We build belt-driven feed axes for production machines. We need an AC servo motor with its timing pulley already fitted, made for us under contract.

1. **Quantity and cost:** 8,000 a year, at a works cost of no more than 420 euros each, pulley included.
2. **Output:** 1.8 kW; 11.5 N m continuous at 1,500 rpm, 28.7 N m peak, 3,000 rpm top speed.
3. **Supply:** our 400 V three-phase drive, which gives 8.4 A continuously and 20 A at peak.
4. **Belt:** section H, 12.7 mm pitch, 25.4 mm wide. Our ratio needs 22 teeth. The axis makes short reversing steps, so there may be no play between motor and belt.
5. **Shaft loads:** 1,176 N across the shaft at the belt and 490 N along it.
6. **Mounting:** a 180 mm square flange with a 114.3 mm h6 pilot and four M12 bolts on a 200 mm circle, tightened from the motor's side. It sits on a metal plate 550 mm square.
7. **Room:** 185 mm behind the mounting face, 90 mm in front and 155 mm above the shaft axis, without cable plugs. Elsewhere it stays within the flange's square. Mass at most 17 kg.
8. **Cables:** ours fit box receptacles MS3102A22-22P for power and MS3102A20-29P for signals.
9. **Position signal:** 131,072 steps a turn, absolute within the turn at switch-on, serial, 5 V.
10. **Surroundings:** air up to 40 °C, coolant and oil. IP67 with plugs on, except at the shaft opening, which is inside our belt guard. The axis is horizontal and needs no holding without power.
11. **Service:** pulley and position sensor can be changed on site without hammering on the shaft.
12. **Maker:** a motor works with bench assembly. Its casting and moulding tools must open straight, without side slides.

---

**1. What the belt and the drive ask**

At 1,500 rpm, 11.5 N m × 157 rad/s is 1.8 kW. A 22-tooth H pulley has a pitch radius of 22 × 12.7 / 2π = 44.5 mm, so the belt pulls 259 N at rated torque and 645 N at peak. The allowed 1,176 N therefore governs the shaft and bearings, and 28.7 N m governs every torque joint.

**2. Torque within 185 mm**

I choose a permanent-magnet synchronous motor with a 96 mm stator bore and a 54 mm stack. Rated torque needs an air-gap shear of 11.5 / (2π × 0.048² × 0.054) = 15 kPa. An enclosed induction motor at about 10 kPa would need a 79 mm stack. That adds 25 mm to a motor that reaches 170 mm behind the face, and 195 mm is too long.

The stator has twelve teeth and the rotor eight poles. The magnets stand in two rows, staggered by 7.5°. Cogging repeats every 360/24 = 15°, so the rows oppose each other by half a period. The air gap is 0.7 mm over the magnet band.

Each tooth carries 44 turns of 1.5 mm wire, with four coils in series a phase. I estimate 1.65 N m/A cold and 1.56 N m/A warm. At 3,000 rpm the line voltage is 1.65 / √3 × 314 = 299 V, which leaves the 400 V drive room to push current.

The peak sets the stack's length. With saturation I estimate that 50 mm would give 27.8 N m warm at the drive's 20 A, which is 0.9 N m short. 54 mm gives 27.8 × 54 / 50 = 30.0 N m.

**3. A stator made tooth by tooth**

A whole-ring sheet would take a square of about 161 mm and need winding through 4 mm slot mouths. Twelve separate teeth need about 30% less strip, and each is wound in the open. This serves the cost aim. Ribs and grooves hook the teeth into a ring, and epoxy potting then fixes the coils, joints and star point.

The two halves of each tooth's PBT insulator are one moulding, used twice. The rotor likewise uses one sintered core twice, the second turned over to make the stagger. At 3,000 rpm a 26 g magnet pulls outwards with about 0.026 × 0.0445 × 314² = 114 N, which the glue and an aramid band share.

**4. A housing that carries heat and keeps the bearings in line**

At rated torque the windings take 7.4 A and lose about 3 × 7.4² × 0.38 Ω = 62 W when warm; at the drive's full 8.4 A they lose 80 W. The frame is an aluminium extrusion with fins along two sides. A die-cast frame would need draft: at 2° over 98 mm, a bore loses 3.4 mm a side, all to be turned away. The extrusion has no draft, and its corner recesses let a key reach the M12 bolts.

The stator seat and both end-shield registers are bored in one chucking. Aluminium also settles the mass. The housing weighs about 3.4 kg; in iron it would be about 5.6 kg heavier, and 15.9 kg would become 21.5 kg.

The frame is shrunk on with at least 0.10 mm of interference. With the frame at 85 °C and the core at 105 °C, the frame outgrows it by 159.6 × (23.4 × 65 − 12 × 85) × 10⁻⁶ = 0.08 mm, so 0.02 mm remains. Retaining compound and a 4 mm pin back up the fit. At peak torque the pin alone would carry about 365 N.

**5. Belt pull and thrust**

The belt's middle is 54 mm ahead of the front bearing's middle, and the bearings are 98 mm apart. The front bearing carries 1,176 × 152 / 98 = 1,824 N and the rear one 648 N. I use a sealed 6209 in front and a 6205 behind.

The front bearing is fixed in both directions by a shaft shoulder and circlip, and by the flange and a screwed retainer. The rear one slides against a 100 N wave washer, so heat cannot jam the pair. Bending at the 35 mm shaft step is 1,176 × 37.5 / 4,209 = 10.5 MPa, or about 31 MPa with its sharp corner, against C45's fatigue strength of some 250 MPa.

**6. Reversing without play**

A key would need side clearance or a tight fit that has to be driven. Taper rings between a plain 35 mm shaft and the pulley avoid both. Five M5 screws at 6 N m hold about 120 N m, four times the peak, and the rings let go when the screws are undone.

The pulley is sintered with its teeth. Its 27 mm face takes the 25.4 mm belt, and two staked steel flanges guide it.

**7. Reading 17 bits behind a working bearing**

A disc of 1,024 lines, interpolated 128 times, gives 131,072 steps. If the disc sat directly on the motor shaft, 0.02 mm of movement in the rear bearing would shift the reading by 0.02 / 17.5 = 0.0011 rad, or 24 steps.

The encoder therefore has its own two bearings, preloaded against each other. A thin steel flexure lets its body follow the shaft sideways but not turn. Two extra tracks on the disc give the absolute angle.

**8. Keeping coolant out and earth continuous**

O-rings seal both frame joints and the encoder cover. Nitrile gaskets seal the connector box and both receptacles. The box stands on the frame by a bare metal lip, and the power receptacle on four bare studs, so the same contacts earth the box and the power shell and set the squeeze of their gaskets at 20%. The signal receptacle has no such stops, so its squeeze and its shell's earth depend on its screws until it gets them. Screw holes that could reach the sealed space are blind, and the frame's pin and lead holes lie under the box.

The shaft passes the flange with 0.3 mm of gap a side. There is no separate lip seal in front of the sealed bearing, because the brief exempts this place.

**9. How the pieces are made at 8,000 a year**

- **Flange, bracket, encoder cover, connector box:** die-cast A380 from straight-opening dies, with fits turned or milled where needed. The box needs no machining.
- **Frame:** extruded 6063, sawn, bored and drilled.
- **Stator sheets:** stamped from 0.5 mm varnish-coated strip and baked into stacks.
- **Shaft:** turned C45, ground on its seats.
- **Encoder body and hub:** turned. The flexure is stamped and formed; the cap is moulded.
- **Gaskets:** die-cut. The lead bush is moulded.
- **Bought:** bearings, magnets, wire, resin, receptacles, disc, taper rings, O-rings and screws.

**10. Wires**

Four power leads lie coiled in the box, so the receptacle lifts out for soldering. Three reach the windings through a rubber bush. The fourth goes to an earth screw on the frame. Five signal wires run from the cover through a clip to a plug on the encoder board.

**11. Order of assembly**

1. Wind the teeth, hook them together, join and test the coils, and pot.
2. Press in the pin and shrink the warm frame over the stator.
3. Shrink the cores on the shaft, glue and band the magnets, magnetise and balance.
4. Fit retainer, bearings and circlip. Set the rotor in the flange and tighten the retainer's screws to 1.2 N m.
5. Lower the frame over the rotor on a guide, because the magnets pull sideways.
6. Fit the rear bracket and four tie bolts.
7. Fit the earth lead, box and power receptacle.
8. Fit the encoder, set it to the rotor's poles, and close cap and cover.
9. Slide on the pulley and tighten its clamp evenly.

For service, the pulley comes off by its five screws. A new encoder is set by passing 4 A through the windings, turning its hub to zero and tightening one nut.

**12. Check against the brief**

1. **Cost:** not costed; quotes must be set against the 420 euros. Separate teeth, repeated pieces and the unmachined box serve it. The volume suits the tools.
2. **Output:** rated torque needs about 11.5 / 1.56 = 7.4 A warm; to be tested. The voltage suits 3,000 rpm.
3. **Supply:** not shown for the peak: the 54 mm stack gives 30.0 N m at 20 A when warm, against 28.7 N m. That is only 1.3 N m over the need and rests on an estimate, so the warm peak is to be worked out by field analysis and tested.
4. **Belt and play:** met up to the pulley, 22 teeth and a keyless clamp. The standard 6.4 mm groove leaves the belt's 6.1 mm tooth 0.3 mm of play, so a closer groove must be agreed with the buyer.
5. **Shaft loads:** met by calculation across the shaft, at 31 MPa of 250. Along it, the four retainer screws clamp with about 4 × 1.2 / (0.2 × 0.005) = 4,800 N against 490 N. Bearing life under both loads is to be tested.
6. **Mounting:** flange, pilot and bolt circle are as asked. Socket-head bolts fit, but their 20 mm washers clear the frame's corners by only about 0.2 mm. An extrusion's tolerance can use that up, so the recesses must be deepened.
7. **Room and mass:** met: 170 mm of 185 behind, 79.6 mm of 90 in front to the clamp screws, 139.8 mm of 155 above the axis, about 15.9 kg of 17.
8. **Cables:** met with both named receptacles; the buyer must still confirm the pin layout.
9. **Position signal:** to be tested. The disc and the wiring suit 131,072 steps and a serial 5 V link, but the board's sensor and other chips are not drawn and must still be chosen.
10. **Surroundings:** IP67 and temperature to be tested. The encoder board is estimated at 81 °C on the stated plate, and a smaller plate would make it hotter, so its chips must be rated well above that. Nitrile suits oil; the coolant must be named and tried. No brake is needed or fitted.
11. **Service:** met: pulley and encoder hub slide on with at least 0.03 and 0.017 mm of play, though a new encoder must be phased.
12. **Maker:** met with bench steps and straight-opening tools; only the rubber bush's barb is undercut, and it strips out.

Three more weak spots stay open. Little shrink grip remains at rated heat: the pin can take the peak at 29 MPa in shear, but the compound must be proved hot. The sintered cores are estimated to run close to yield at their pin holes and need a stronger grade. The retainer screws must not be overtightened, or they bend the retainer, which must become thicker.

design.py (build123d, millimetres) builds the pieces and their assembly, and ends with product, the parts list, where each made piece names the folder of its shop programs. Its other words: bodies: what moves as one, the first standing still; joins: how the copies of a body hold; joints: a tree, each at 0 in the pose drawn; cables: drawn only; order: each copy with the way it comes from, and how far; show: about six seconds of the product at work; stands: false if it is held, hung or bolted down; mounted: what a wall, door or bench holds; part_of: the larger machine; in_place: wound, tied or threaded where it sits; yearly: how many are made in a year; spec: the ratings, loads, sizes and flows of such a product; drives: what moves each axis; tolerances: datums, sizes and fits that matter, by piece. Part 1 of 3:

FILE: design.py
"""AC servo motor, 1.8 kW, 400 V, 11.5 N m at 1500 rpm, with a timing pulley on a taper clamp.

Round pieces are built about their own z, which points to the back of the motor, with y up.
Places named ..._AT are distances behind the mounting face.
"""

import math

from build123d import *


STOCK = 0.6  # left on cast faces that are machined
DRAFT, CORE_DRAFT, CAST_R = 1, 2, 1  # die castings: outside, inside, and inside corners
LEAD_IN = 0.5
INTO = 0.3  # wave washers are drawn so far into the rings that they press on
UP = (Align.CENTER, Align.CENTER, Align.MIN)
DOWN = (Align.CENTER, Align.CENTER, Align.MAX)
QUARTERS = (0, 90, 180, 270)

# Standard parts: ISO 4762 head, height, socket; ISO 7045 head, height; DIN 7980 outside, section
CAP_HEADS = {5: (8.5, 5, 4), 10: (16, 10, 8)}
PAN_HEADS = {3: (5.6, 2.4), 4: (8, 3.1)}
SUNK_HEAD_D, THIN_NUT = 11.2, (13, 4)  # ISO 10642 M5; ISO 4035 M8, across flats and high
LOCK_WASHERS = {4: (7, 1.2), 5: (8.8, 1.6), 8: (12.7, 2), 10: (16, 2.5)}
PITCH = {3: 0.5, 4: 0.7, 5: 0.8, 8: 1.25, 10: 1.5}
CLEARANCE = {3: 3.4, 5: 5.5, 10: 11}
FRONT_BEARING, REAR_BEARING, ENCODER_BEARING = (45, 85, 19), (25, 52, 15), (15, 24, 5)  # 6209, 6205, 6802
FRONT_BEARING_AT, REAR_BEARING_AT = 4, 104
WAVE_H, WAVE_FREE, WAVE_T, WAVES = 2.4, 3.9, 0.5, 4  # the preload washer: fitted and free height, 67 N a millimetre
WAVE_BORE, WAVE_FREE_D, WAVE_GAP = 44, 53, 10  # it is split, and clings in its seat; the gap in degrees
WAVE_SEAT_AT = REAR_BEARING_AT + REAR_BEARING[2] + WAVE_H
CIRCLIP_GROOVE_D, CIRCLIP_GROOVE_W, CIRCLIP_T = 42.5, 1.85, 1.75  # DIN 471, 45 x 1.75
CORD, GLAND_W, GLAND_H = 2, 2.65, 1.5  # O-rings, squeezed by a quarter
GLAND_AT, SEAL_BORE, SEAL_LEAD = 1.2, 152, (0.6, 1.6)  # a groove in each spigot; its ring is stretched 2 or 3% and meets a mouth of 20 degrees
GASKET_T, GASKET_SET = 1, 0.8  # the receptacles' gaskets, free and squeezed

# Front flange: servo flange 180, pilot 114.3 h6, four M12 bolts on a circle of 200
FLANGE, FLANGE_T, FLANGE_FLAT, FLANGE_CORNERS = 180, 18, 129, 230
PILOT_D, PILOT_H, MOUNT_R, MOUNT_HOLE = 114.3, 3.2, 100, 13.5
MOUNT_SEAT_D, MOUNT_SEAT_H = 20.5, 0.2  # spot-faced for washers ISO 7092 12 x 20
AXIS_Z = FLANGE / 2
WALL, RIBS, RIB_T = 4.5, 8, 4  # of flange and bracket
FLANGE_POCKETS = (  # along a side, and between its two holes
    ((86, 37.5), (43, 37.5), (43, -40), (61.5, -58.5), (77, -58.5), (81, -69), (86, -69)),
    ((71.5, 40), (71.5, 56), (86, 56), (86, 69), (81, 69), (77, 60.5), (63.5, 60.5), (43, 40)),
)
RELIEF_D, RELIEF_BORE, RELIEF_H, RELIEF_CORE_D, RELIEF_CORE_H = 97, 81, 2, 9, 5.5  # in the pilot's face, under the hub
SHAFT_HOLE_D, CIRCLIP_ROOM_D, CIRCLIP_ROOM_AT = 45.6, 76, 1
RETAINER_R, RETAINER_D, RETAINER_BORE, RETAINER_T = 56, 128, 76, 5
RETAINER_PILOT_D, RETAINER_PILOT_H, RETAINER_GAP = FRONT_BEARING[1] + 0.2, 2, 0.3  # it sits on the outer ring, clear of the hub
RETAINER_AT = FRONT_BEARING_AT + FRONT_BEARING[2] - RETAINER_PILOT_H
HUB_D, HUB_END = 96, RETAINER_AT - RETAINER_GAP
RETAINER_BOSS_D, RETAINER_TAP_DEPTH, RETAINER_SCREW_L = 10.5, 12, 16

# Frame: one extruded section
FRAME_AT, FRAME_L, FRAME_HALF = 20, 98, 89.5
FRAME_END = FRAME_AT + FRAME_L
SHOULDER, RECESS = 54.5, (69, 58)  # where a side ends, and the foot of the corner recess
FINS = (0, 6.7, 13.7, 21.2, 29, 37, 45.3, 53.5)  # from the middle of a side; the deeper ones stand further apart
FIN_TIP, FIN_TAPER, FIN_ROOT_R, SHORT_FIN = 2, 1.5, 85, 1.6
LAND_HALF, SLOT_W, SLOT_H = 26, 3.5, 2.5  # the smooth land on top, between two slots
FLUTE_PITCH, FLUTE_R, FLUTE_DEPTH, FLUTES_FROM = 1.35, 0.55, 0.35, 32
FLUTES_SHOULDER, FLUTES_FLANK, FLUTES_FOOT = 12, 14, 10  # on top, and in a corner recess
FRAME_VOID = ((36, 84), (36, 77), (52, 67.5), (54, 68.5), (51.5, 84))  # in the shoulders without a bolt
TIE = (80.5, 47)  # one tie bolt; the others follow at quarter turns
FRONT_REGISTER, STATOR_SEAT_D, REAR_REGISTER, BORE_STOCK = 158, 159.6, 160, 1.2  # one stepped bore, cut from the back
SPIGOT_H, SPIGOT_PLAY = 8, 0.02  # both registers are H7/h7, and the spigots are drawn in the middle of their band
FRONT_SPIGOT_D, REAR_SPIGOT_D = FRONT_REGISTER - SPIGOT_PLAY, REAR_REGISTER - SPIGOT_PLAY
LEAD_HOLE_AT, LEAD_HOLE_D, EARTH_AT = 102, 13, 69
PLATE_AT, PLATE_L, PLATE_W, PLATE_T = 36.5, 27, 38, 0.2
BOX_TAP_DEPTH, EARTH_TAP_DEPTH = 8.4, 6.3
LUG_T, LUG_L, LUG_TUBE, LUG_ANGLE = 1.6, 14, 4.2, -25

# Rear bracket
BRACKET_T, EAR_T, EAR_FROM, EAR_R, EAR_EDGE = 5.5, 7.5, 34.5, 83, 1
BRACKET_END = FRAME_END + BRACKET_T
REAR_HUB_D, REAR_HUB_AT, REAR_SEAT_D, REAR_HOLE_D = 62, 103.5, REAR_BEARING[1] + 0.02, 21
COVER_PILOT_D, COVER_PILOT_H, COVER_SEAL_D = 78.4, 3, 140
FLEXURE_AT, POST_D, POST_TAP_DEPTH = 130, 7, 7

# Encoder cover
COVER_END, FOOT_T, FOOT_R, FOOT_FLAT = 170, 3.5, 80, 78
COVER_L = COVER_END - BRACKET_END
COVER_SCREW_R, COVER_SCREW_ANGLE = 85.5, 51
CUP_D, COVER_DRAFT, TOWER_W, TOWER_TOP = 85, 0.8, 40.6, 66
CUP_BORE, COVER_WALL, TOWER_WALL = 79, 3, 2.5
TOWER_ROOF, TOWER_TAP_DEPTH = 7.5, 4.8  # blind holes, so that none passes the gasket by
COVER_FINS, COVER_FIN_TIP, COVER_FIN_T = (0, 8.3, 16.6), 49, 3.3
COVER_RIBS, COVER_RIB_R, TOWER_BLEND, FIN_BLEND = (23.2, 29.2, 35), 46, 4, 0.7

# Connector box: sections as height, front, back, width; front and back from the receptacle's axis
POWER_AT, SIGNAL_AT = 92, 148.3
BOX_H = 28.3
BOX_WALL, BOX_DECK, BOX_POST_D, BOX_PIN_D = 3.5, 3.5, 8, 4.8
BOX_LIP, BOX_GASKET_T, BOX_GASKET_SET = 1.2, 1.5, 1.2  # the lip stands on the frame, bare on bare: it earths the box and sets the squeeze
BOX_STUD_D = 5.6  # four bare studs reach through the gasket: the receptacle's shell is screwed down on metal and earthed by them
BOX_SECTIONS = ((0, -32, 25.5, 45), (12.3, -31.6, 24, 44.4), (BOX_H, -20.7, 20.7, 41.4))
POWER_SEAT, SIGNAL_SEAT = FRAME_HALF + BOX_H + GASKET_SET, TOWER_TOP + GASKET_SET

# MIL-DTL-5015 box receptacles MS3102A22-22P (1 3/8-18) and MS3102A20-29P (1 1/4-18); on the mating face the letters run clockwise from the key
KEY_ANGLE = 270
POWER = dict(flange=41.3, gasket=42.8, holes=31.75, thread=34.9, bore=31, tail=31.8, panel=33, pin=3.6, pin_top=19)
SIGNAL = dict(flange=38.1, gasket=42, holes=29.4, thread=31.75, bore=27.8, tail=28.6, panel=29.5, pin=1.6, pin_top=13)
SHELL_FLANGE_T, SHELL_H, SHELL_TAIL, INSERT_TOP, INSERT_COLLAR, SOLDER_CUP = 3.2, 21.2, 7, 6, 3, 4
POWER_PINS = dict(A=(-4.7, -4.7), B=(-4.7, 4.7), C=(4.7, 4.7), D=(4.7, -4.7))  # U, V, W, earth

# The power leads lie coiled in the box, so that the receptacle lifts out for soldering; corners from its axis and the land
LEAD_D, LEAD_DROP = 2.4, 6.7
LEAD_LOOPS = dict(
    A=((-11, 6.5, 10), (3.5, 23, 17), (12, 3.5, 5.5), (12, -3, -15), (14.5, -22, -21)),
    B=((-11.5, 9, 4.5), (-28, 3.5, 7), (1.5, -19.5, 20.5), (10, -3.5, 5), (9, 0, -11.5), (16, 0.5, -19.5)),
    C=((4, -7, 5), (-0.5, -11, 17), (-23.5, -2, 22.5), (-12, 4, 0.5), (7, -0.5, 10.5), (9.5, 2.5, -12.5), (18.5, 11, -19)),
    D=((20.5, 2, 4), (-0.5, 20.5, 7), (-1, 3, 15)),
)
HARNESS_D, HARNESS_ANGLES = 1.1, range(60, -41, -20)  # five laced wires between the encoder and its cover
HARNESS_LAY = dict(H=18, C=90, D=162, J=234, G=306)  # where each lies in the bundle

# Stator: twelve wound T teeth, each a bonded stack of sheets, hooked into a ring and potted; the frame is shrunk on and pinned
TEETH, SHEETS, SHEET_T, STACK_AT = 12, 108, 0.5, 40
STACK_L = SHEETS * SHEET_T
SHRINK = 0.1  # the least: the seat is M7, and still grips at rated heat; hotter than that, the bond and the pin take the torque and the hooks keep the ring round
STATOR_PIN_AT, STATOR_PIN_D, STATOR_PIN_L, PIN_GROOVE_W, PIN_GROOVE_H = 88, 4, 12, 4.05, 2.6  # under the connector box, into the groove on a tooth's back
STATOR_PIN_HOLE = STATOR_PIN_D - 0.02  # 4 P7, for a press on the m6 pin
STATOR_D, STATOR_BORE, TOOTH_W, YOKE_IN = STATOR_SEAT_D + SHRINK, 96, 14, 70
SHOE_W, SHOE_TIP, SHOE_TOP = 21, 48.5, 51
KEY_R, KEY_AT, KEY_OUT = 1.3, 76.2, 0.6  # rib and groove on the yoke's edges; their centre lies so many degrees past the edge, so that they hook
LINER, LINER_END, CHEEK_OVER, LINER_DRAFT = 1, 2.4, 10, 0.6
LAP_L, LAP_T, WIRE_SLOT_L = 2.5, 1, 3  # the bobbin's halves lap under the turns, for a path of 4.9 from copper to iron
CHEEK_W, PEG_D, PEG_L = (12.8, 17.5), 1.6, 2.5  # inner and outer cheek, from the tooth's middle
COIL_ROWS, WIRE, LAYER = (3, 4, 4, 4, 4, 5, 5, 5, 5, 5), 1.6, 1.4  # turns in each row: 44 of 1.5 mm wire
COIL_FROM = (SHOE_TOP + YOKE_IN - WIRE * len(COIL_ROWS)) / 2
COIL_START_R, COIL_FINISH_R, JUMPERS_AT = 64.5, 56.5, STACK_AT + STACK_L + 13
RESIN_D, RESIN_AT, RESIN_END = 147, 29, 111.5
PHASE_COLOURS = ("white", "red", "blue")  # of coils 1, 2 and 3: V, U, W

# Rotor: eight poles, north and south in turn, in two staggered rows
POLES, STAGGER = 8, 7.5
CORE_D, CORE_BORE, MAGNET_T, MAGNET_EDGE, MAGNET_ARC, BOND = 84, 48, 5, 1.8, 42.5, 0.03
CORE_L, CORE_RIB_W, CORE_RIB_H = STACK_L / 2, 1.6, 1.2  # one core for each row; its ribs space the magnets
CORE_PIN_R = 32
CORE_SHRINK = 0.03  # light, so that the sintered cores stay elastic at their pin holes
SPRING_PIN_D, SPRING_PIN_L, SPRING_PIN_WALL, SPRING_PIN_CHAMFER, SPRING_PIN_SLOT = 4, 20, 0.8, 0.75, 0.48  # ISO 8752, as fitted
MAGNET_L, BAND_T = CORE_L - 0.1, 0.3
END_PLATE_D, END_PLATE_BORE, END_PLATE_T, BALANCE_R, BALANCE_D, BALANCE_HOLES = 92, 48.3, 2, 37, 6, 12

# Shaft: end 35 +0.01/0 x 76 without a key; steps as diameter, end
SHAFT_TIP, SHAFT_D, SHAFT_END = -79, 35, 164
HUB_AT, HUB_L = FLEXURE_AT, 27
SHAFT_STEPS = (
    (SHAFT_D, -3),
    (FRONT_BEARING[0] + 0.01, FRONT_BEARING_AT + FRONT_BEARING[2]),
    (54, STACK_AT - END_PLATE_T),
    (CORE_BORE + CORE_SHRINK, STACK_AT + STACK_L + END_PLATE_T + 1),
    (31, REAR_BEARING_AT),
    (REAR_BEARING[0] + 0.01, REAR_BEARING_AT + REAR_BEARING[2] + 1),
    (20, HUB_AT),
    (9.98, HUB_AT + HUB_L - 4),
    (8, SHAFT_END),
)
GROUND_STEPS = (0, 1, 3, 5, 7)
SHAFT_GROOVES = ((CIRCLIP_GROOVE_D, FRONT_BEARING_AT - CIRCLIP_GROOVE_W, CIRCLIP_GROOVE_W), (6.2, SHAFT_STEPS[-2][1], 2.5))  # circlip, thread relief

# Encoder: hollow shaft, own bearings, 1024 lines interpolated 128 times
FLEXURE_T, FLEXURE_BEND_R, FLEXURE_H, FLEXURE_ANGLE, FLEXURE_TRIM = 0.3, 1.2, 7, 45, 3  # its slots let the encoder turn 3 degrees each way
FLEXURE_FRAME, FLEXURE_WINDOW, FLEXURE_TOE_R = (52, 64, 8), (44, 49, 9), 3  # length, width, corner; it gives 80 to 95 N a millimetre across the shaft and 5 along it
OUTER_LEG = dict(at=27.9, width=24, toe=37.5)  # to the bracket: the leg's middle and the foot's end, from the axis
INNER_LEG = dict(at=22.4, width=20, toe=13)  # to the encoder's body
FLEXURE_OUT_R, FLEXURE_IN_R, FLEXURE_SCREW_PITCH = 33.5, 16.5, 13
ENCODER_AT, ENCODER_D, ENCODER_L = FLEXURE_AT + FLEXURE_T, 58, 20.7
ENCODER_BOSS_D, ENCODER_BOSS_H, ENCODER_LIP_D = 42, 9, 21.5
ENCODER_BEARINGS_AT, DISC_ROOM_D, DISC_ROOM_AT = 132, 46, 144.5
SPACER_D, SPACER_BORE, SPACER_L = 17.6, 15.1, 2  # between the inner rings
PRELOAD_D, PRELOAD_BORE, PRELOAD_T, PRELOAD_FREE = 23.6, 20.4, 0.25, 3.1  # a wave washer presses the outer rings apart with 20 N
DISC_D, DISC_T, DISC_AT, DISC_PLAY, TRACK_R = 39, 1, 148, 0.2, 17.5
HUB_BORE, HUB_FLANGE_D, HUB_FLATS, HUB_FLATS_L, BEARING_BOND = 10, 25, 13, 3, 0.01
LAMP_D, LAMP_L, LAMP_FLANGE_D, LAMP_FLANGE_T, LAMP_LEG = 4.7, 6.5, 5.4, 0.4, 4  # TO-46 with a lens
LAMP_AT, LAMP_HOLE, LAMP_CBORE, WIRE_SLOT_W, WIRE_SLOT_H, WIRE_NOTCH_R = 140.4, 4.8, 5.6, 6, 6, 27.5
BOARD_AT, BOARD_D, BOARD_BORE, BOARD_T = ENCODER_AT + ENCODER_L, 60, 18, 1.6
BOARD_SCREW_R, BOARD_SCREW_ANGLES, BOARD_HOLE = 26, (35, 145, 270), 3.2
DOWEL_D, DOWEL_L, DOWEL_DEPTH, DOWEL_HOLE, DOWEL_ANGLES = 2, 6, 4, 2.1, (125, 305)
DOWEL_DRILL_D, DOWEL_DRILL_DEPTH = DOWEL_D - 0.1, DOWEL_DEPTH + 0.6
SOCKET_Y, SOCKET_PITCH, PLUG_L, LAMP_PADS = 21, 2, 7, ((-27.5, 1.3), (-27.5, -1.3))
CAP_D, CAP_H, CAP_WALL, CAP_DRAFT, DOME_D, DOME_H = 61, 4.8, 1.3, 3, 22.4, 13.5  # over the board and the shaft's nut
CAP_SCREW_ANGLES, CAP_BOSS_D, CAP_TAP_DEPTH, CAP_WINDOW = (10, 205), 6.4, 8.5, (15.4, 17.2)  # window: width, and its edge from the axis
CLIP_D, CLIP_W, CLIP_T, CLIP_REACH = 3, 6, 1, 7  # the harness's P-clip, under the cap's first screw

# Pulley: ISO 5294, 22 teeth of section H (12.7 mm) for a 25.4 mm belt
PULLEY_TEETH, PULLEY_D, PULLEY_W, PULLEY_AT = 22, 87.57, 27, -54
GROOVE_H, GROOVE_FLOOR, GROOVE_TOP, GROOVE_R, TOOTH_TIP_R = 3.05, 4.2, 6.4, 1, 1.6
GUIDE_D, GUIDE_T, GUIDE_SEAT_D, GUIDE_FLAT_D, GUIDE_FLARE = 95, 1.5, 74, 86, 10
GUIDE_BORE = GUIDE_SEAT_D + 0.2
STAKES, STAKE_W, STAKE_H, STAKE_OVER, STAKE_DENT = 20, 4, 0.8, 0.6, 1
GUIDE_SEAT_H = GUIDE_T + STAKE_H
PULLEY_HUB_D, PULLEY_HUB_L, PULLEY_BORE = 62, 9.5, 35.04
RING_D, RING_L, RING_ROOM = 40, 7, 13  # taper ring pair 35 x 40
CLAMP_T, CLAMP_GAP, CLAMP_R, CLAMP_COUNT, CLAMP_ANGLE, CLAMP_SCREW_L = 8, 1.5, 25, 5, 22, 20
PULLEY_ANGLE = 6
CLAMP_SPIGOT_D, CLAMP_BORE, CLAMP_TAP_DEPTH, CLAMP_DRILL_DEPTH = 39.9, 35.2, 12, 14.5
CLAMP_AT = PULLEY_AT - PULLEY_HUB_L - CLAMP_GAP - CLAMP_T


def polar(radius, angle):
    return (radius * math.cos(math.radians(angle)), radius * math.sin(math.radians(angle)))


def turned(point, angle):
    c, s = polar(1, angle)
    return (point[0] * c - point[1] * s, point[0] * s + point[1] * c)


TIES = [turned(TIE, a) for a in QUARTERS]
MOUNTS = [polar(MOUNT_R, 45 + a) for a in QUARTERS]
RETAINER_SCREWS = [polar(RETAINER_R, 45 + a) for a in QUARTERS]
COVER_SCREWS = [polar(COVER_SCREW_R, COVER_SCREW_ANGLE + a) for a in QUARTERS]
CLAMP_SCREWS = [polar(CLAMP_R, CLAMP_ANGLE + 360 / CLAMP_COUNT * k) for k in range(CLAMP_COUNT)]
OUTER_FEET = [turned((FLEXURE_OUT_R, s * FLEXURE_SCREW_PITCH / 2), a) for a in (0, 180) for s in (1, -1)]
INNER_FEET = [turned((FLEXURE_IN_R, s * FLEXURE_SCREW_PITCH / 2), a) for a in (90, 270) for s in (1, -1)]
FLEXURE_OUTER, FLEXURE_INNER = ([turned(p, FLEXURE_ANGLE) for p in feet] for feet in (OUTER_FEET, INNER_FEET))
CORE_PINS = [polar(CORE_PIN_R, a + STAGGER / 2) for a in (90, 270)]  # the second core is turned over, which staggers its row
DOWELS = [polar(BOARD_SCREW_R, a) for a in DOWEL_ANGLES]
CAP_SCREWS = [polar(BOARD_SCREW_R, a) for a in CAP_SCREW_ANGLES]
BOARD_SCREWS = [polar(BOARD_SCREW_R, a) for a in BOARD_SCREW_ANGLES]
POWER_SCREWS = [turned((POWER["holes"] / 2,) * 2, a) for a in QUARTERS]
SIGNAL_SCREWS = [turned((SIGNAL["holes"] / 2,) * 2, a) for a in QUARTERS]
SIGNAL_PINS = dict(zip("ABCDEFGHJKLMNPRST", [*(polar(9.5, KEY_ANGLE - 15 - 30 * k) for k in range(12)), *(polar(4.7, KEY_ANGLE - 72 * k) for k in range(5))]))


def half_section(*points):
    """The face to revolve about z, from corners as radius, z."""
    with BuildSketch(Plane.XZ) as section:
        with BuildLine():
            Polyline(*points, close=True)
        make_face()
    return section.sketch


def edges_at(part, z, inside=math.inf):
    """The edges that lie level at z, within a radius."""
    return [edge for edge in part.edges() if all(abs((edge @ t).Z - z) < 0.002 for t in (0, 0.5, 1)) and math.hypot((edge @ 0.5).X, (edge @ 0.5).Y) < inside]


def outline(half, grow=0.0, corner=2.0):
    """The body's square with its four corner recesses."""
    a, b = RECESS[0] + grow, RECESS[1] + grow
    quarter = ((half, SHOULDER + grow), (a, b), (b, a), (SHOULDER + grow, half))
    with BuildSketch() as shape:
        Polygon(*[turned(p, angle) for angle in QUARTERS for p in quarter], align=None)
        fillet(shape.vertices(), corner)
    return shape.sketch


# ---------------------------------------------------------------- housing


def fin_gaps():
    """The gaps between the fins of one side, as corners; over the tie bolt they are shallow."""
    fins, gaps = sorted({s * f for f in FINS for s in (1, -1)}), []
    for low, high in zip(fins, fins[1:]):
        middle = (low + high) / 2
        root = FRAME_HALF - SHORT_FIN if abs(middle - TIE[1]) < 6 else math.sqrt(FIN_ROOT_R**2 - middle**2)
        lean = (FRAME_HALF - root) * math.tan(math.radians(FIN_TAPER))
        low, high = low + FIN_TIP / 2, high - FIN_TIP / 2
        gaps.append([(FRAME_HALF, low), (root, low + lean), (root, high - lean), (FRAME_HALF, high)])
    return gaps


def flutes(start, end, count):
    """Centres of the flutes on the face from start to end, which has the metal on its left."""
    along = (Vector(end) - Vector(start)).normalized()
    middle = (Vector(start) + Vector(end)) / 2 + Vector(along.Y, -along.X) * (FLUTE_R - FLUTE_DEPTH)
    return [tuple(middle + along * FLUTE_PITCH * (k - (count - 1) / 2))[:2] for k in range(count)]


def frame_section():
    """The extruded section, with stock in its bore."""
    a, b = RECESS
    recess = [(FRAME_HALF, SHOULDER), (a, b), (b, a), (SHOULDER, FRAME_HALF)]
    side = [p for gap in fin_gaps() for p in gap]
    near, far, floor = LAND_HALF, LAND_HALF + SLOT_W, FRAME_HALF - SLOT_H
    slot = [(far, FRAME_HALF), (far, floor), (near, floor), (near, FRAME_HALF)]
    half = side + recess + slot + [(-x, y) for x, y in slot[::-1]] + [turned(p, 90) for p in recess]
    corner = flutes(*recess[:2], FLUTES_FLANK) + flutes(*recess[1:3], FLUTES_FOOT) + flutes(*recess[2:], FLUTES_FLANK)
    shoulder = [(s * (FLUTES_FROM + FLUTE_PITCH * k), FRAME_HALF + FLUTE_R - FLUTE_DEPTH) for s in (1, -1) for k in range(FLUTES_SHOULDER)]
    with BuildSketch() as section:
        Polygon(*[turned(p, angle) for angle in (0, 180) for p in half], align=None)
        fillet(section.vertices(), 0.7)
        with Locations([turned(p, angle) for angle in QUARTERS for p in corner] + [turned(p, angle) for angle in (0, 180) for p in shoulder]):
            Circle(FLUTE_R, mode=Mode.SUBTRACT)
        Circle(FRONT_REGISTER / 2 - BORE_STOCK, mode=Mode.SUBTRACT)
        with Locations(TIES):
            Circle(CLEARANCE[10] / 2, mode=Mode.SUBTRACT)
        with BuildSketch(mode=Mode.SUBTRACT) as voids:
            for angle in (0, 180):
                Polygon(*[turned(p, angle) for p in FRAME_VOID], align=None)
            fillet(voids.vertices(), 1)
    return section.sketch


def frame_bore():
    """The turned bore from front to back, as radius, z: register, the stator's shoulder and seat, register."""
    front, seat, rear, (flare, lead) = FRONT_REGISTER / 2, STATOR_SEAT_D / 2, REAR_REGISTER / 2, SEAL_LEAD
    shoulder, end = STACK_AT - FRAME_AT, STACK_AT + STACK_L - FRAME_AT
    return [(front + flare, 0), (front, lead), (front, shoulder), (seat, shoulder), (seat, end), (rear, end + 0.7), (rear, FRAME_L - lead), (rear + flare, FRAME_L)]


def spigot_gland(d, start):
    """The O-ring's groove in a spigot of diameter d."""
    root = (d + SPIGOT_PLAY) / 2 - GLAND_H
    return half_section((root, start), (d / 2 + 1, start), (d / 2 + 1, start + GLAND_W), (root, start + GLAND_W))


def make_frame():
    top = Plane((0, FRAME_HALF, -FRAME_AT), x_dir=(0, 0, 1), z_dir=(0, 1, 0))  # x: behind the mounting face
    with BuildPart() as frame:
        extrude(frame_section(), FRAME_L)
        revolve(half_section((0, 0), *frame_bore(), (0, FRAME_L)), Axis.Z, mode=Mode.SUBTRACT)
        with Locations(top):
            with Locations((LEAD_HOLE_AT, 0)):
                Hole(LEAD_HOLE_D / 2, 20)
            with Locations([(POWER_AT + x, y) for x, y in POWER_SCREWS]):
                Hole(3 / 2, BOX_TAP_DEPTH)
            with Locations((EARTH_AT, 0)):
                Hole(4 / 2, EARTH_TAP_DEPTH)
            with Locations((STATOR_PIN_AT, 0)):
                Hole(STATOR_PIN_HOLE / 2, STATOR_PIN_L)
    return frame.part


def make_rating_plate():
    with BuildPart() as plate:
        with BuildSketch():
            RectangleRounded(PLATE_L, PLATE_W, 1.5)
        extrude(amount=PLATE_T)
    return plate.part


def flange_outline():
    half, flat = FLANGE / 2, FLANGE_FLAT / 2
    with BuildSketch() as shape:
        with BuildLine():
            for a in QUARTERS:
                Line(turned((half, -flat), a), turned((half, flat), a))
                ThreePointArc(turned((half, flat), a), polar(FLANGE_CORNERS / 2, 45 + a), turned((flat, half), a))
        make_face()
    return shape.sketch


def flange_casting():
    """The front flange as it leaves the die."""
    rim_r, top = FRONT_SPIGOT_D / 2 - WALL, FRAME_AT + SPIGOT_H + STOCK
    with BuildPart() as flange:
        extrude(flange_outline(), FLANGE_T, taper=DRAFT)
        extrude(flange_outline(), -STOCK)
        with BuildSketch(Plane.XY.offset(FLANGE_T)):  # the pad that the frame stands on, out to the edge at the bolts
            add(outline(FRAME_HALF, grow=0.5))
            for a in (0, 180):
                with Locations(Rot(Z=a)):
                    with Locations((FRAME_HALF, EAR_FROM - 1)):
                        RectangleRounded(6, FLANGE, 2, align=(Align.CENTER, Align.MAX), mode=Mode.SUBTRACT)
                    with Locations((LAND_HALF - 3, FRAME_HALF)):
                        RectangleRounded(FLANGE, 6, 2, align=(Align.MIN, Align.CENTER), mode=Mode.SUBTRACT)
        extrude(amount=FRAME_AT + STOCK - FLANGE_T)
        with BuildSketch(Plane.XY.offset(FRAME_AT)):
            Circle(FRONT_SPIGOT_D / 2 + STOCK + 0.1)
        extrude(amount=SPIGOT_H + STOCK, taper=CORE_DRAFT)
        with BuildSketch(Plane.XY.offset(-STOCK)):
            Circle(PILOT_D / 2 + STOCK)
        extrude(amount=-PILOT_H, taper=CORE_DRAFT)
        with BuildSketch(Plane.XY.offset(top)):  # hollow behind
            Circle(rim_r)
        extrude(amount=WALL - top, taper=CORE_DRAFT, mode=Mode.SUBTRACT)
        with BuildSketch(Plane.XY.offset(WALL)) as hub:  # bearing hub with the retainer's bosses
            Circle(HUB_D / 2)
            with Locations(RETAINER_SCREWS):
                Circle(RETAINER_BOSS_D / 2)
            with PolarLocations(HUB_D / 2, len(QUARTERS), 45):
                Rectangle(RETAINER_BOSS_D, RIB_T)
            fillet(hub.vertices().filter_by(lambda v: min(abs(v.X), abs(v.Y)) > 1 and math.hypot(v.X, v.Y) < RETAINER_R - 2), 1.2)
        extrude(amount=HUB_END + STOCK - WALL, taper=CORE_DRAFT)
        fillet(edges_at(flange, WALL), CAST_R)
        with BuildSketch(Plane.XY.offset(WALL)):  # ribs
            with PolarLocations((HUB_D / 2 + rim_r) / 2, RIBS, 180 / RIBS):
                Rectangle(rim_r - HUB_D / 2 + WALL, RIB_T)
        extrude(amount=FLANGE_T - WALL, taper=CORE_DRAFT)
        with BuildSketch(Plane.XY.offset(-STOCK)) as pockets:  # cored from the mounting face
            for corners in FLANGE_POCKETS:
                Polygon(*corners, align=None)
            Circle(FRONT_REGISTER / 2, mode=Mode.SUBTRACT)
            fillet(pockets.vertices(), 1.5)
        cores = extrude(amount=FLANGE_T - WALL + STOCK, taper=CORE_DRAFT, mode=Mode.PRIVATE)
        with PolarLocations(0, len(QUARTERS)):
            add(cores, mode=Mode.SUBTRACT)
        fillet(edges_at(flange, FLANGE_T - WALL), CAST_R)
        seat, room, hole = FRONT_BEARING[1] / 2 - STOCK, CIRCLIP_ROOM_D / 2 - STOCK, SHAFT_HOLE_D / 2 - STOCK
        shoulder, floor = FRONT_BEARING_AT + STOCK, CIRCLIP_ROOM_AT + STOCK
        revolve(half_section((0, top), (seat + 0.2, top), (seat - 0.4, shoulder), (room, shoulder), (room - 0.2, floor), (hole, floor),
                             (hole - 0.1, -STOCK), (hole + 0.1, -PILOT_H - STOCK), (0, -PILOT_H - STOCK)), Axis.Z, mode=Mode.SUBTRACT)
        with BuildSketch(Plane.XY.offset(HUB_END + STOCK)):  # leads for the retainer's tap holes
            with Locations(RETAINER_SCREWS):
                Circle((5 - PITCH[5]) / 2 - 0.2)
        extrude(amount=-RETAINER_TAP_DEPTH, taper=CORE_DRAFT, mode=Mode.SUBTRACT)
        with BuildSketch(Plane.XY.offset(-PILOT_H - STOCK)):
            Circle(RELIEF_D / 2)
            Circle(RELIEF_BORE / 2, mode=Mode.SUBTRACT)
        extrude(amount=RELIEF_H + STOCK, mode=Mode.SUBTRACT)
        with BuildSketch(Plane.XY.offset(-PILOT_H - STOCK)):  # cored under the retainer's bosses
            with PolarLocations(RETAINER_R - RELIEF_CORE_D / 2, len(QUARTERS), 45):
                Circle(RELIEF_CORE_D / 2)
        extrude(amount=RELIEF_CORE_H + STOCK, taper=CORE_DRAFT, mode=Mode.SUBTRACT)
        for places, small in ((MOUNTS, MOUNT_HOLE - 1.8), (TIES, 6.8)):  # cored, to be drilled
            with BuildSketch(Plane.XY.offset(-STOCK)):
                with Locations(places):
                    Circle(small / 2)
            extrude(amount=FRAME_AT + 2 * STOCK, taper=-CORE_DRAFT, mode=Mode.SUBTRACT)
    return flange.part


def flange_turning():
    """The turned faces as radius, z: pilot and mounting face; spigot and pad; hub and bearing seat."""
    pilot, spigot, end, rim, c = PILOT_D / 2, FRONT_SPIGOT_D / 2, FRAME_AT + SPIGOT_H, FLANGE_CORNERS / 2 + 1, LEAD_IN
    seat, room, hole = FRONT_BEARING[1] / 2, CIRCLIP_ROOM_D / 2, SHAFT_HOLE_D / 2
    return ([(hole - 2, -PILOT_H), (pilot - c, -PILOT_H), (pilot, c - PILOT_H), (pilot, 0), (rim, 0)],
            [(spigot - WALL - 2, end), (spigot - c, end), (spigot, end - c), (spigot, FRAME_AT), (rim, FRAME_AT)],
            [(RETAINER_D / 2, HUB_END), (seat + c, HUB_END), (seat, HUB_END - c), (seat, FRONT_BEARING_AT), (room, FRONT_BEARING_AT),
             (room, CIRCLIP_ROOM_AT), (hole, CIRCLIP_ROOM_AT), (hole, -PILOT_H - 1.5)])


def make_front_flange():
    face, spigot, seat = flange_turning()
    with BuildPart() as flange:
        add(flange_casting())
        revolve(half_section((SHAFT_HOLE_D / 2, -PILOT_H), *face[1:], *spigot[::-1], *seat[:-1]), Axis.Z, mode=Mode.INTERSECT)
        revolve(spigot_gland(FRONT_SPIGOT_D, FRAME_AT + GLAND_AT), Axis.Z, mode=Mode.SUBTRACT)
        with Locations([(*p, FRAME_AT) for p in MOUNTS]):
            CounterBoreHole(MOUNT_HOLE / 2, MOUNT_SEAT_D / 2, FRAME_AT - FLANGE_T + MOUNT_SEAT_H)
        with Locations(TIES):
            Hole(10 / 2)
        with Locations([(*p, HUB_END) for p in RETAINER_SCREWS]):
            Cylinder(5 / 2, RETAINER_TAP_DEPTH, align=DOWN, mode=Mode.SUBTRACT)
    return flange.part


def bracket_casting():
    """The rear bracket as it leaves the die; z = 0 is the face that meets the frame."""
    hub_end, floor = REAR_HUB_AT - FRAME_END - STOCK, WAVE_SEAT_AT - FRAME_END
    spigot, seat, pilot = REAR_SPIGOT_D / 2 + STOCK, REAR_BEARING[1] / 2 - STOCK, COVER_PILOT_D / 2
    with BuildPart() as bracket:
        extrude(outline(AXIS_Z), BRACKET_T, taper=DRAFT)
        fillet(bracket.edges().group_by(Axis.Z)[-1], 1.5)
        with BuildSketch() as ears:  # thicker under the tie bolts
            with PolarLocations(0, 4):
                with Locations((RECESS[0] + 1, EAR_FROM)):
                    Rectangle(40, 40, align=Align.MIN)
            add(outline(AXIS_Z), mode=Mode.INTERSECT)
            Circle(EAR_R, mode=Mode.SUBTRACT)
            fillet(ears.vertices().filter_by(lambda v: math.hypot(v.X, v.Y) < FRAME_HALF + 2), 1.5)
        extrude(amount=EAR_T, taper=DRAFT)
        fillet(edges_at(bracket, EAR_T), EAR_EDGE)
        extrude(outline(AXIS_Z), -STOCK)
        revolve(half_section((spigot + 0.1, 0), (spigot - 0.1, -SPIGOT_H - STOCK), (spigot - 5, -SPIGOT_H - STOCK), (spigot - 5.4, 0)), Axis.Z)
        with BuildSketch():  # bearing hub and ribs
            Circle(REAR_HUB_D / 2)
        extrude(amount=hub_end, taper=DRAFT)
        with BuildSketch():
            with PolarLocations((REAR_HUB_D / 2 + spigot - 3) / 2, RIBS):
                Rectangle(spigot - REAR_HUB_D / 2, RIB_T)
        extrude(amount=-WALL, taper=CORE_DRAFT)
        fillet(edges_at(bracket, -STOCK, inside=spigot - 2), CAST_R)
        with Locations((0, 0, BRACKET_T)):
            Cone(REAR_HUB_D / 2 - 2, REAR_HUB_D / 2 - 3.5, 1.5, align=UP)
        revolve(half_section((pilot, BRACKET_T), (pilot - 0.1, BRACKET_T + COVER_PILOT_H - LEAD_IN), (pilot - 0.6, BRACKET_T + COVER_PILOT_H),  # the cover's pilot
                             (pilot - 3, BRACKET_T + COVER_PILOT_H), (pilot - 3.3, BRACKET_T)), Axis.Z)
        with BuildSketch(Plane.XY.offset(BRACKET_T)):  # posts for the encoder's flexure
            with Locations(FLEXURE_OUTER):
                Circle(POST_D / 2)
        extrude(amount=FLEXURE_AT - BRACKET_END, taper=CORE_DRAFT)
        with BuildSketch(Plane.XY.offset(BRACKET_T)):  # groove for the cover's O-ring
            Circle(COVER_SEAL_D / 2 + GLAND_W + 0.1)
            Circle(COVER_SEAL_D / 2, mode=Mode.SUBTRACT)
        extrude(amount=-GLAND_H, mode=Mode.SUBTRACT)
        revolve(half_section((0, hub_end), (seat + 0.2, hub_end), (seat - 0.4, floor - STOCK), (0, floor - STOCK)), Axis.Z, mode=Mode.SUBTRACT)
    return bracket.part


def bracket_turning():
    """The turned faces as radius, z: spigot and face; hub and bearing seat, in which the outer ring slides."""
    spigot, seat, c = REAR_SPIGOT_D / 2, REAR_SEAT_D / 2, LEAD_IN
    hub_end, floor = REAR_HUB_AT - FRAME_END, WAVE_SEAT_AT - FRAME_END
    return ([(spigot - WALL - 2, -SPIGOT_H), (spigot - c, -SPIGOT_H), (spigot, c - SPIGOT_H), (spigot, 0), (math.hypot(AXIS_Z, SHOULDER) + 1, 0)],
            [(REAR_HUB_D / 2 + 1, hub_end), (seat + c, hub_end), (seat, hub_end + c), (seat, floor), (REAR_HOLE_D / 2, floor)])


def make_rear_bracket():
    spigot, seat = bracket_turning()
    with BuildPart() as bracket:
        add(bracket_casting())
        revolve(half_section(*seat[::-1], *spigot, (spigot[-1][0], 20), (seat[-1][0], 20)), Axis.Z, mode=Mode.INTERSECT)
        revolve(spigot_gland(REAR_SPIGOT_D, -GLAND_AT - GLAND_W), Axis.Z, mode=Mode.SUBTRACT)
        with Locations(TIES):
            Hole(CLEARANCE[10] / 2)
        with Locations(COVER_SCREWS):
            Hole(3 / 2)
        with Locations([(*p, FLEXURE_AT - FRAME_END) for p in FLEXURE_OUTER]):
            Cylinder(3 / 2, POST_TAP_DEPTH, align=DOWN, mode=Mode.SUBTRACT)
    return bracket.part


def cover_casting():
    """The encoder cover as it leaves the die; z = 0 is the face that meets the bracket."""
    with BuildPart() as cover:
        with BuildSketch(Plane.XY.offset(FOOT_T)) as finned:
            Rectangle(TOWER_W, TOWER_TOP + STOCK + 0.5, align=(Align.CENTER, Align.MIN))
            blades = [(s * y, COVER_FIN_TIP) for y in COVER_FINS for s in (1, -1)][1:]
            blades += [(s * y, math.sqrt(COVER_RIB_R**2 - y**2) + 0.5) for y in COVER_RIBS for s in (1, -1)]
            for y, tip in blades:
                with Locations((0, y)):
                    SlotOverall(2 * tip, COVER_FIN_T)
            fillet(finned.vertices().filter_by(lambda v: abs(abs(v.X) - TOWER_W / 2) + abs(v.Y - COVER_RIBS[-1] - COVER_FIN_T / 2) < 0.01), TOWER_BLEND)
            Circle(CUP_D / 2)
            fillet(finned.vertices().filter_by(lambda v: abs(math.hypot(v.X, v.Y) - CUP_D / 2) < 0.01), FIN_BLEND)
            fillet(finned.vertices().group_by(Axis.Y)[-1], 1.6)
        extrude(amount=COVER_L - FOOT_T, taper=COVER_DRAFT)
        fillet(cover.edges().group_by(Axis.Z)[-1], 0.8)
        with BuildSketch(Plane.XY.offset(-STOCK)) as foot:
            Circle(FOOT_R)
            for angle in QUARTERS:
                ear = [turned(p, COVER_SCREW_ANGLE + angle) for p in ((FOOT_R - 6, -18), (COVER_SCREW_R + 4.8, 0), (FOOT_R - 6, 18))]
                with BuildLine():
                    FilletPolyline(*ear, radius=3.6)
                    Line(ear[-1], ear[0])
                make_face()
            with Locations((0, FOOT_FLAT)):
                Rectangle(FLANGE, 20, align=(Align.CENTER, Align.MIN), mode=Mode.SUBTRACT)
        extrude(amount=FOOT_T + STOCK, taper=CORE_DRAFT)
        fillet(edges_at(cover, FOOT_T, inside=FOOT_FLAT - 4), 0.6)
        with BuildSketch(Plane.XY.offset(-STOCK)) as room:
            Circle(CUP_BORE / 2)
            Rectangle(TOWER_W - 2 * TOWER_WALL, TOWER_TOP - TOWER_ROOF + 0.5, align=(Align.CENTER, Align.MIN))
            Rectangle(SIGNAL["holes"] - 8, TOWER_TOP - COVER_WALL, align=(Align.CENTER, Align.MIN))  # the roof is thick only under the screws
            fillet(room.vertices().filter_by(lambda v: v.Y > 1), 1.5)
        extrude(amount=COVER_L - COVER_WALL + STOCK, taper=DRAFT, mode=Mode.SUBTRACT)
        fillet(edges_at(cover, COVER_L - COVER_WALL), CAST_R)
    return cover.part


def make_encoder_cover():
    top = Plane((0, TOWER_TOP, SIGNAL_AT - BRACKET_END), x_dir=(0, 0, 1), z_dir=(0, 1, 0))
    with BuildPart() as cover:
        add(cover_casting())
        split(bisect_by=Plane.XY, keep=Keep.TOP)
        with Locations((0, TOWER_TOP, FOOT_T)):  # the receptacle's seat is milled flat
            Box(2 * TOWER_W, 5, COVER_L, align=(Align.CENTER, Align.MIN, Align.MIN), mode=Mode.SUBTRACT)
        with Locations(COVER_SCREWS):
            Hole(CLEARANCE[3] / 2)
        with Locations(top):
            Hole(SIGNAL["panel"] / 2, TOWER_ROOF + 2)
            with Locations(SIGNAL_SCREWS):
                Hole(3 / 2, TOWER_TAP_DEPTH)
    return cover.part


def box_section(height, front, back, width, inset=0.0):
    with BuildSketch(Plane.XY.offset(height)) as section:
        with Locations(((front + back) / 2, 0)):
            RectangleRounded(back - front - 2 * inset, width - 2 * inset, 3.5 - inset / 2)
    return section.sketch


def box_posts(grow=0.0):
    """On the side walls round the four long screws; the rear ones fill their corners."""
    with BuildSketch() as posts:
        for x, y in POWER_SCREWS:
            width = BOX_POST_D * (3 if x > 0 else 1)
            with Locations((x + (width - BOX_POST_D) / 2, y + math.copysign(BOX_POST_D, y))):
                RectangleRounded(width + 2 * grow, 3 * BOX_POST_D + 2 * grow, BOX_POST_D / 2 - 0.1 + grow)
    return posts.sketch


def make_connector_box():
    """About the receptacle's axis; all its holes are cored."""
    base, knee, deck = BOX_SECTIONS
    under = (BOX_H - BOX_DECK, deck[1] - 1.8, *deck[2:])
    with BuildPart() as room:
        loft([box_section(*s, inset=BOX_WALL) for s in (base, (knee[0] - 1, *knee[1:]), under)], ruled=True)
        extrude(box_posts(), BOX_H, taper=-DRAFT, mode=Mode.SUBTRACT)
    with BuildPart() as box:
        loft([box_section(*s) for s in BOX_SECTIONS], ruled=True)
        add(room.part, mode=Mode.SUBTRACT)
        fillet(edges_at(box, under[0]), 0.8)
        extrude(box_section(*base, inset=BOX_LIP), BOX_GASKET_SET, mode=Mode.SUBTRACT)
        with BuildSketch(Plane.XY.offset(under[0])):
            Circle(POWER["panel"] / 2)
        extrude(amount=BOX_DECK, taper=-CORE_DRAFT, mode=Mode.SUBTRACT)
        with Locations([(*p, BOX_H) for p in POWER_SCREWS]):
            Cone(BOX_STUD_D / 2, BOX_STUD_D / 2 - 0.1, GASKET_SET, align=UP)
        with Locations(POWER_SCREWS):
            Cone(BOX_PIN_D / 2, CLEARANCE[3] / 2, BOX_H + GASKET_SET, align=UP, mode=Mode.SUBTRACT)
    return box.part


def make_box_gasket():
    base = BOX_SECTIONS[0]
    with BuildPart() as gasket:
        with BuildSketch():
            add(box_section(*base, inset=BOX_LIP + 0.3))
            with BuildSketch(mode=Mode.SUBTRACT):
                add(box_section(*base, inset=BOX_WALL + 0.7))
                add(box_posts(grow=0.5), mode=Mode.SUBTRACT)
            with Locations(POWER_SCREWS):
                Circle(CLEARANCE[3] / 2, mode=Mode.SUBTRACT)
        extrude(amount=BOX_GASKET_T)
    return gasket.part


def receptacle_gasket(size, screws, hole):
    with BuildPart() as gasket:
        with BuildSketch():
            RectangleRounded(size["gasket"], size["gasket"], 1)
            Circle(size["panel"] / 2, mode=Mode.SUBTRACT)
            with Locations(screws):
                Circle(hole / 2, mode=Mode.SUBTRACT)
        extrude(amount=GASKET_T)
    return gasket.part


def make_power_gasket():
    return receptacle_gasket(POWER, POWER_SCREWS, BOX_STUD_D + 0.4)


def make_signal_gasket():
    return receptacle_gasket(SIGNAL, SIGNAL_SCREWS, CLEARANCE[3])


def bush_section():
    """A collar on the land, and a barb that snaps behind the frame's wall."""
    r, wall = LEAD_HOLE_D / 2, FRAME_HALF - REAR_REGISTER / 2 + 0.5
    return [(r - 1.5, 1.5), (r + 2, 1.5), (r + 2, 0), (r, 0), (r, -wall), (r + 0.8, -wall), (r - 0.6, -wall - 2), (r - 1.7, -wall - 2)]


def make_lead_bush():  # guards the leads from the edge of the frame
    with BuildPart() as bush:
        revolve(half_section(*bush_section()), Axis.Z)
    return bush.part

# ---------------------------------------------------------------- stator


def make_tooth_lamination():
    edge = 90 - 180 / TEETH
    yoke, out = (YOKE_IN / math.tan(math.radians(edge)), YOKE_IN), STATOR_D / 2
    shoe = (SHOE_W / 2, math.sqrt(STATOR_BORE**2 - SHOE_W**2) / 2)
    with BuildPart() as sheet:
        with BuildSketch() as tooth:
            with BuildLine():
                RadiusArc((0, STATOR_BORE / 2), shoe, STATOR_BORE / 2)
                Polyline(shoe, (SHOE_W / 2, SHOE_TIP), (TOOTH_W / 2, SHOE_TOP), (TOOTH_W / 2, YOKE_IN), yoke, polar(out, edge))
                RadiusArc(polar(out, edge), (0, out), -out)
                mirror(about=Plane.YZ)
            make_face()
            with Locations(polar(KEY_AT, 180 - edge + KEY_OUT)):
                Circle(KEY_R)
            with Locations(polar(KEY_AT, edge + KEY_OUT)):
                Circle(KEY_R + BOND, mode=Mode.SUBTRACT)
            with Locations((0, out)):
                RectangleRounded(PIN_GROOVE_W, 2 * PIN_GROOVE_H, 0.3, mode=Mode.SUBTRACT)
        extrude(amount=SHEET_T)
    return sheet.part


def insulator_room():
    """What half of a tooth, and the other half's tongue, take up in a bobbin."""
    with BuildPart() as room:
        with BuildSketch(Plane.YZ):
            with Locations(((SHOE_TOP + YOKE_IN) / 2, 0)):
                Rectangle(YOKE_IN - SHOE_TOP + 6, STACK_L + 0.9)
        extrude(amount=TOOTH_W / 2 + BOND, taper=3)
        with Locations((0, YOKE_IN + 0.05, -STACK_L / 2 - 0.5 - LAP_T)):
            Box(LAP_L + 0.1, YOKE_IN - SHOE_TOP + 3, 2 * LAP_T, align=(Align.MIN, Align.MAX, Align.MIN))
    return room.part


def make_tooth_insulator():
    """Half of a bobbin about the middle of the stack; the other half is the same piece, turned about y."""
    barrel, end, reach = TOOTH_W / 2 + LINER, STACK_L / 2 + LINER_END, STACK_L / 2 + CHEEK_OVER
    low, high, thick = SHOE_TOP + 0.05, YOKE_IN - 0.05, LINER + 0.3
    block, peg = CHEEK_OVER - 0.6, (0, YOKE_IN + 0.1, reach - 4)
    with BuildPart() as half:
        with BuildSketch(Plane.YZ):
            with Locations(((low + high) / 2, 0)):
                Rectangle(high - low - 1, 2 * end)
        extrude(amount=barrel, taper=LINER_DRAFT)
        fillet(half.edges().filter_by(Axis.Y).group_by(Axis.X)[-1], 2)
        for y, width in zip((low + thick / 2, high - thick / 2), CHEEK_W):  # the cheeks that hold the coil
            with BuildSketch(Plane.YZ):
                with Locations((y, 0)):
                    Rectangle(thick, 2 * reach)
            extrude(amount=width, taper=LINER_DRAFT)
        with BuildSketch(Plane.YZ):  # blocks at the ends of the yoke carry the peg and its hole
            with Locations([(YOKE_IN + 0.4, s * (reach - block / 2)) for s in (1, -1)]):
                Rectangle(2.2, block)
        extrude(amount=barrel, taper=LINER_DRAFT)
        add(insulator_room(), mode=Mode.SUBTRACT)
        for y, width in zip((low + thick / 2, high - thick / 2), CHEEK_W):  # slots hold the wire's start and finish
            with Locations([(width, y, s * (reach - 3)) for s in (1, -1)]):
                Box(2 * WIRE_SLOT_L, thick + 0.4, WIRE, mode=Mode.SUBTRACT)
        with BuildSketch(Plane.YZ):
            with Locations(peg[1:]):
                Circle(PEG_D / 2 - 0.1)
        extrude(amount=-PEG_L)
        chamfer(half.edges().group_by(Axis.X)[0], 0.3)
        with Locations((0, (low + high) / 2, STACK_L / 2 + 0.45)):  # the tongue
            Box(LAP_L, high - low, LAP_T, align=(Align.MAX, Align.CENTER, Align.MIN))
        with BuildSketch(Plane.YZ):
            with Locations((peg[1], -peg[2])):
                Circle(PEG_D / 2)
        extrude(amount=PEG_L + 0.5, mode=Mode.SUBTRACT)
    return half.part


def coil_depth(turns):
    return WIRE + LAYER * (turns - 1)


def make_coil():
    """The turns on one tooth, in three steps that fill its half of each slot."""
    barrel, end = TOOTH_W / 2 + LINER, STACK_L / 2 + LINER_END
    with BuildPart() as coil:
        with BuildSketch() as turns:
            for k, count in enumerate(COIL_ROWS):
                outer = coil_depth(count) - WIRE / 2 - 0.1
                with Locations((barrel, COIL_FROM + WIRE * (k + 0.5))):
                    Rectangle(outer, WIRE, align=(Align.MIN, Align.CENTER))
                    with Locations((outer, 0)):
                        Circle(WIRE / 2 + 0.05)
        with BuildLine(Plane.XZ) as path:
            FilletPolyline((barrel, 0), (barrel, end), (-barrel, end), (-barrel, 0), radius=2)
        sweep(turns.sketch, path.wire())
        mirror(about=Plane.XY)
    return coil.part


def wound_tooth():
    """The room that a tooth takes up with its bobbin and coil, about the middle of the stack."""
    barrel, end, reach = TOOTH_W / 2 + LINER, STACK_L / 2 + LINER_END, STACK_L / 2 + CHEEK_OVER
    with BuildPart() as tooth:
        extrude(make_tooth_lamination().faces().sort_by(Axis.Z)[0], STACK_L / 2, both=True)
        for width, low, high in ((CHEEK_W[0], SHOE_TOP - 0.1, COIL_FROM), (CHEEK_W[1], YOKE_IN - 1.4, YOKE_IN + 0.1), (barrel, YOKE_IN, YOKE_IN + 1.6)):
            with Locations((0, (low + high) / 2)):
                Box(2 * width + 0.1, high - low, 2 * reach + 0.1)
        for turns in set(COIL_ROWS):
            low, depth = COIL_FROM + WIRE * COIL_ROWS.index(turns) - 0.1, coil_depth(turns)
            with BuildSketch(Plane.XZ.offset(-low)):
                RectangleRounded(2 * (barrel + depth), 2 * (end + depth), 2 + depth)
            extrude(amount=low + 1 - YOKE_IN)
    return tooth.part


def make_winding_resin():
    """Cast under vacuum round a mandrel: it fills the slots and the bobbins' seams, and embeds the coils' joints, the jumpers and the star point."""
    tooth = wound_tooth()
    with BuildPart() as resin:
        add(ring(RESIN_D, STATOR_BORE + 0.2, RESIN_END - RESIN_AT, LEAD_IN))
        with Locations((0, 0, STACK_AT + STACK_L / 2 - RESIN_AT)):
            with PolarLocations(0, TEETH):
                add(tooth, mode=Mode.SUBTRACT)
    return resin.part


# ---------------------------------------------------------------- rotor


def shaft_outline(journals=0.0):
    """Half of the shaft from its tip to its tail, as radius, z; journals: what the seats keep for grinding."""
    points, start = [], SHAFT_TIP
    sizes = [d for d, _ in SHAFT_STEPS]
    for k, (d, end) in enumerate(SHAFT_STEPS):
        stock = journals * (k in GROUND_STEPS)
        r, edge = d / 2 + stock, (1 if k in (0, len(sizes) - 1) else LEAD_IN) + stock
        points += [(r - edge, start), (r, start + edge)] if k == 0 or d > sizes[k - 1] else [(r, start)]
        points += [(r, end - edge), (r - edge, end)] if k == len(sizes) - 1 or d > sizes[k + 1] else [(r, end)]
        start = end
    return points


def make_shaft():
    with BuildPart() as shaft:
        revolve(half_section((0, SHAFT_TIP), *shaft_outline(), (0, SHAFT_END)), Axis.Z)
        for d, start, width in SHAFT_GROOVES:
            revolve(half_section((d / 2, start), (d, start), (d, start + width), (d / 2, start + width)), Axis.Z, mode=Mode.SUBTRACT)
    return shaft.part


def ring(outside, bore, length, edge=0.0):
    """A plain ring on z = 0, with its edges broken."""
    with BuildPart() as part:
        Cylinder(outside / 2, length, align=UP)
        Hole(bore / 2)
        if edge:
            chamfer(part.edges().filter_by(GeomType.CIRCLE), edge)
    return part.part


def core_section():
    with BuildSketch() as section:
        Circle(CORE_D / 2)
        with PolarLocations(CORE_D / 2, POLES, 180 / POLES):
            RectangleRounded(2 * CORE_RIB_H, CORE_RIB_W, 0.4)
    return section.sketch


def make_rotor_core():
    with BuildPart() as core:
        extrude(core_section(), CORE_L)
        Hole(CORE_BORE / 2)
        chamfer(core.edges().filter_by(lambda edge: edge.is_closed), LEAD_IN)
        with Locations(CORE_PINS):
            Hole(SPRING_PIN_D / 2)
    return core.part


def make_magnet():
    """A crowned arc: thin at its edges, for little cogging."""
    inner, half = CORE_D / 2 + BOND, MAGNET_ARC / 2
    with BuildPart() as magnet:
        with BuildSketch():
            with BuildLine():
                CenterArc((0, 0), inner, 90 - half, MAGNET_ARC)
                ThreePointArc(polar(inner + MAGNET_EDGE, 90 - half), (0, CORE_D / 2 + MAGNET_T), polar(inner + MAGNET_EDGE, 90 + half))
                for a in (90 - half, 90 + half):
                    Line(polar(inner, a), polar(inner + MAGNET_EDGE, a))
            make_face()
        extrude(amount=MAGNET_L)
    return magnet.part


def make_magnet_band():
    return ring(CORE_D + 2 * (MAGNET_T + BAND_T), CORE_D + 2 * MAGNET_T, STACK_L)


def make_rotor_end_plate():  # its holes take the balancing putty
    with BuildPart() as plate:
        with BuildSketch():
            Circle(END_PLATE_D / 2)
            Circle(END_PLATE_BORE / 2, mode=Mode.SUBTRACT)
            with PolarLocations(BALANCE_R, BALANCE_HOLES):
                Circle(BALANCE_D / 2, mode=Mode.SUBTRACT)
        extrude(amount=END_PLATE_T)
    return plate.part


def retainer_pilot():
    """The recess that goes over the bearing's outer ring, as radius, z."""
    r = RETAINER_PILOT_D / 2
    return [(r + LEAD_IN, 0), (r, LEAD_IN), (r, RETAINER_PILOT_H), (RETAINER_BORE / 2, RETAINER_PILOT_H)]


def make_bearing_retainer():
    with BuildPart() as plate:
        with BuildSketch():
            Circle(RETAINER_D / 2)
            Circle(RETAINER_BORE / 2, mode=Mode.SUBTRACT)
        extrude(amount=RETAINER_T)
        revolve(half_section((0, 0), *retainer_pilot(), (0, RETAINER_PILOT_H)), Axis.Z, mode=Mode.SUBTRACT)
        with Locations([(*p, RETAINER_T) for p in RETAINER_SCREWS]):
            CounterSinkHole(CLEARANCE[5] / 2, SUNK_HEAD_D / 2, counter_sink_angle=90)
    return plate.part


# ---------------------------------------------------------------- encoder


def flexure_frame():
    with BuildSketch() as frame:
        RectangleRounded(*FLEXURE_FRAME)
        RectangleRounded(*FLEXURE_WINDOW, mode=Mode.SUBTRACT)
    return frame.sketch


def flexure_slot():
    """For the two screws of the foot at +x."""
    radius, half = math.hypot(*OUTER_FEET[0]), math.degrees(math.atan2(*OUTER_FEET[0][::-1])) + FLEXURE_TRIM
    with BuildSketch() as slot:
        SlotArc(Edge.make_three_point_arc(polar(radius, -half), (radius, 0), polar(radius, half)), CLEARANCE[3])
    return slot.sketch


FLEXURE_LEGS = ((0, FLEXURE_FRAME[0] / 2, OUTER_LEG), (90, FLEXURE_WINDOW[1] / 2, INNER_LEG))  # direction, the frame's edge, sizes


def make_encoder_flexure():
    """A frame on two crossed pairs of upright leaves: one pair bends along x and the other along y, and all four carry the torque edgewise."""
    low, high = FLEXURE_T / 2, FLEXURE_H + FLEXURE_T / 2
    with BuildPart() as flexure:
        with BuildSketch(Plane.XY.offset(FLEXURE_H)):
            add(flexure_frame())
        extrude(amount=FLEXURE_T)
        for angle, edge, leg in FLEXURE_LEGS:
            with BuildSketch(Plane.XZ):
                with BuildLine():
                    FilletPolyline((edge, high), (leg["at"], high), (leg["at"], low), (leg["toe"], low), radius=FLEXURE_BEND_R + FLEXURE_T / 2)
                trace(line_width=FLEXURE_T)
            leaf = extrude(amount=leg["width"] / 2, both=True, mode=Mode.PRIVATE)
            with PolarLocations(0, 2, angle):
                add(leaf)
        fillet(flexure.edges().filter_by(Axis.Z).filter_by(lambda edge: edge.center().Z < FLEXURE_T), FLEXURE_TOE_R)
        with BuildSketch():
            with PolarLocations(0, 2):
                add(flexure_slot())
            with Locations(INNER_FEET):
                Circle(CLEARANCE[3] / 2)
        extrude(amount=FLEXURE_T, mode=Mode.SUBTRACT)
    return flexure.part


def encoder_body_outside():
    boss, r = ENCODER_BOSS_D / 2, ENCODER_D / 2
    return [(boss, 0), (boss, ENCODER_BOSS_H), (r - LEAD_IN, ENCODER_BOSS_H), (r, ENCODER_BOSS_H + LEAD_IN), (r, ENCODER_L)]


def encoder_body_inside():
    """From the board's seat to the front, as radius, z."""
    room, seat, floor, lip = DISC_ROOM_D / 2, ENCODER_BEARING[1] / 2 + BEARING_BOND, DISC_ROOM_AT - ENCODER_AT, ENCODER_BEARINGS_AT - ENCODER_AT
    return [(room, ENCODER_L), (room, floor), (seat + LEAD_IN, floor), (seat, floor - LEAD_IN), (seat, lip), (ENCODER_LIP_D / 2, lip), (ENCODER_LIP_D / 2, 0)]
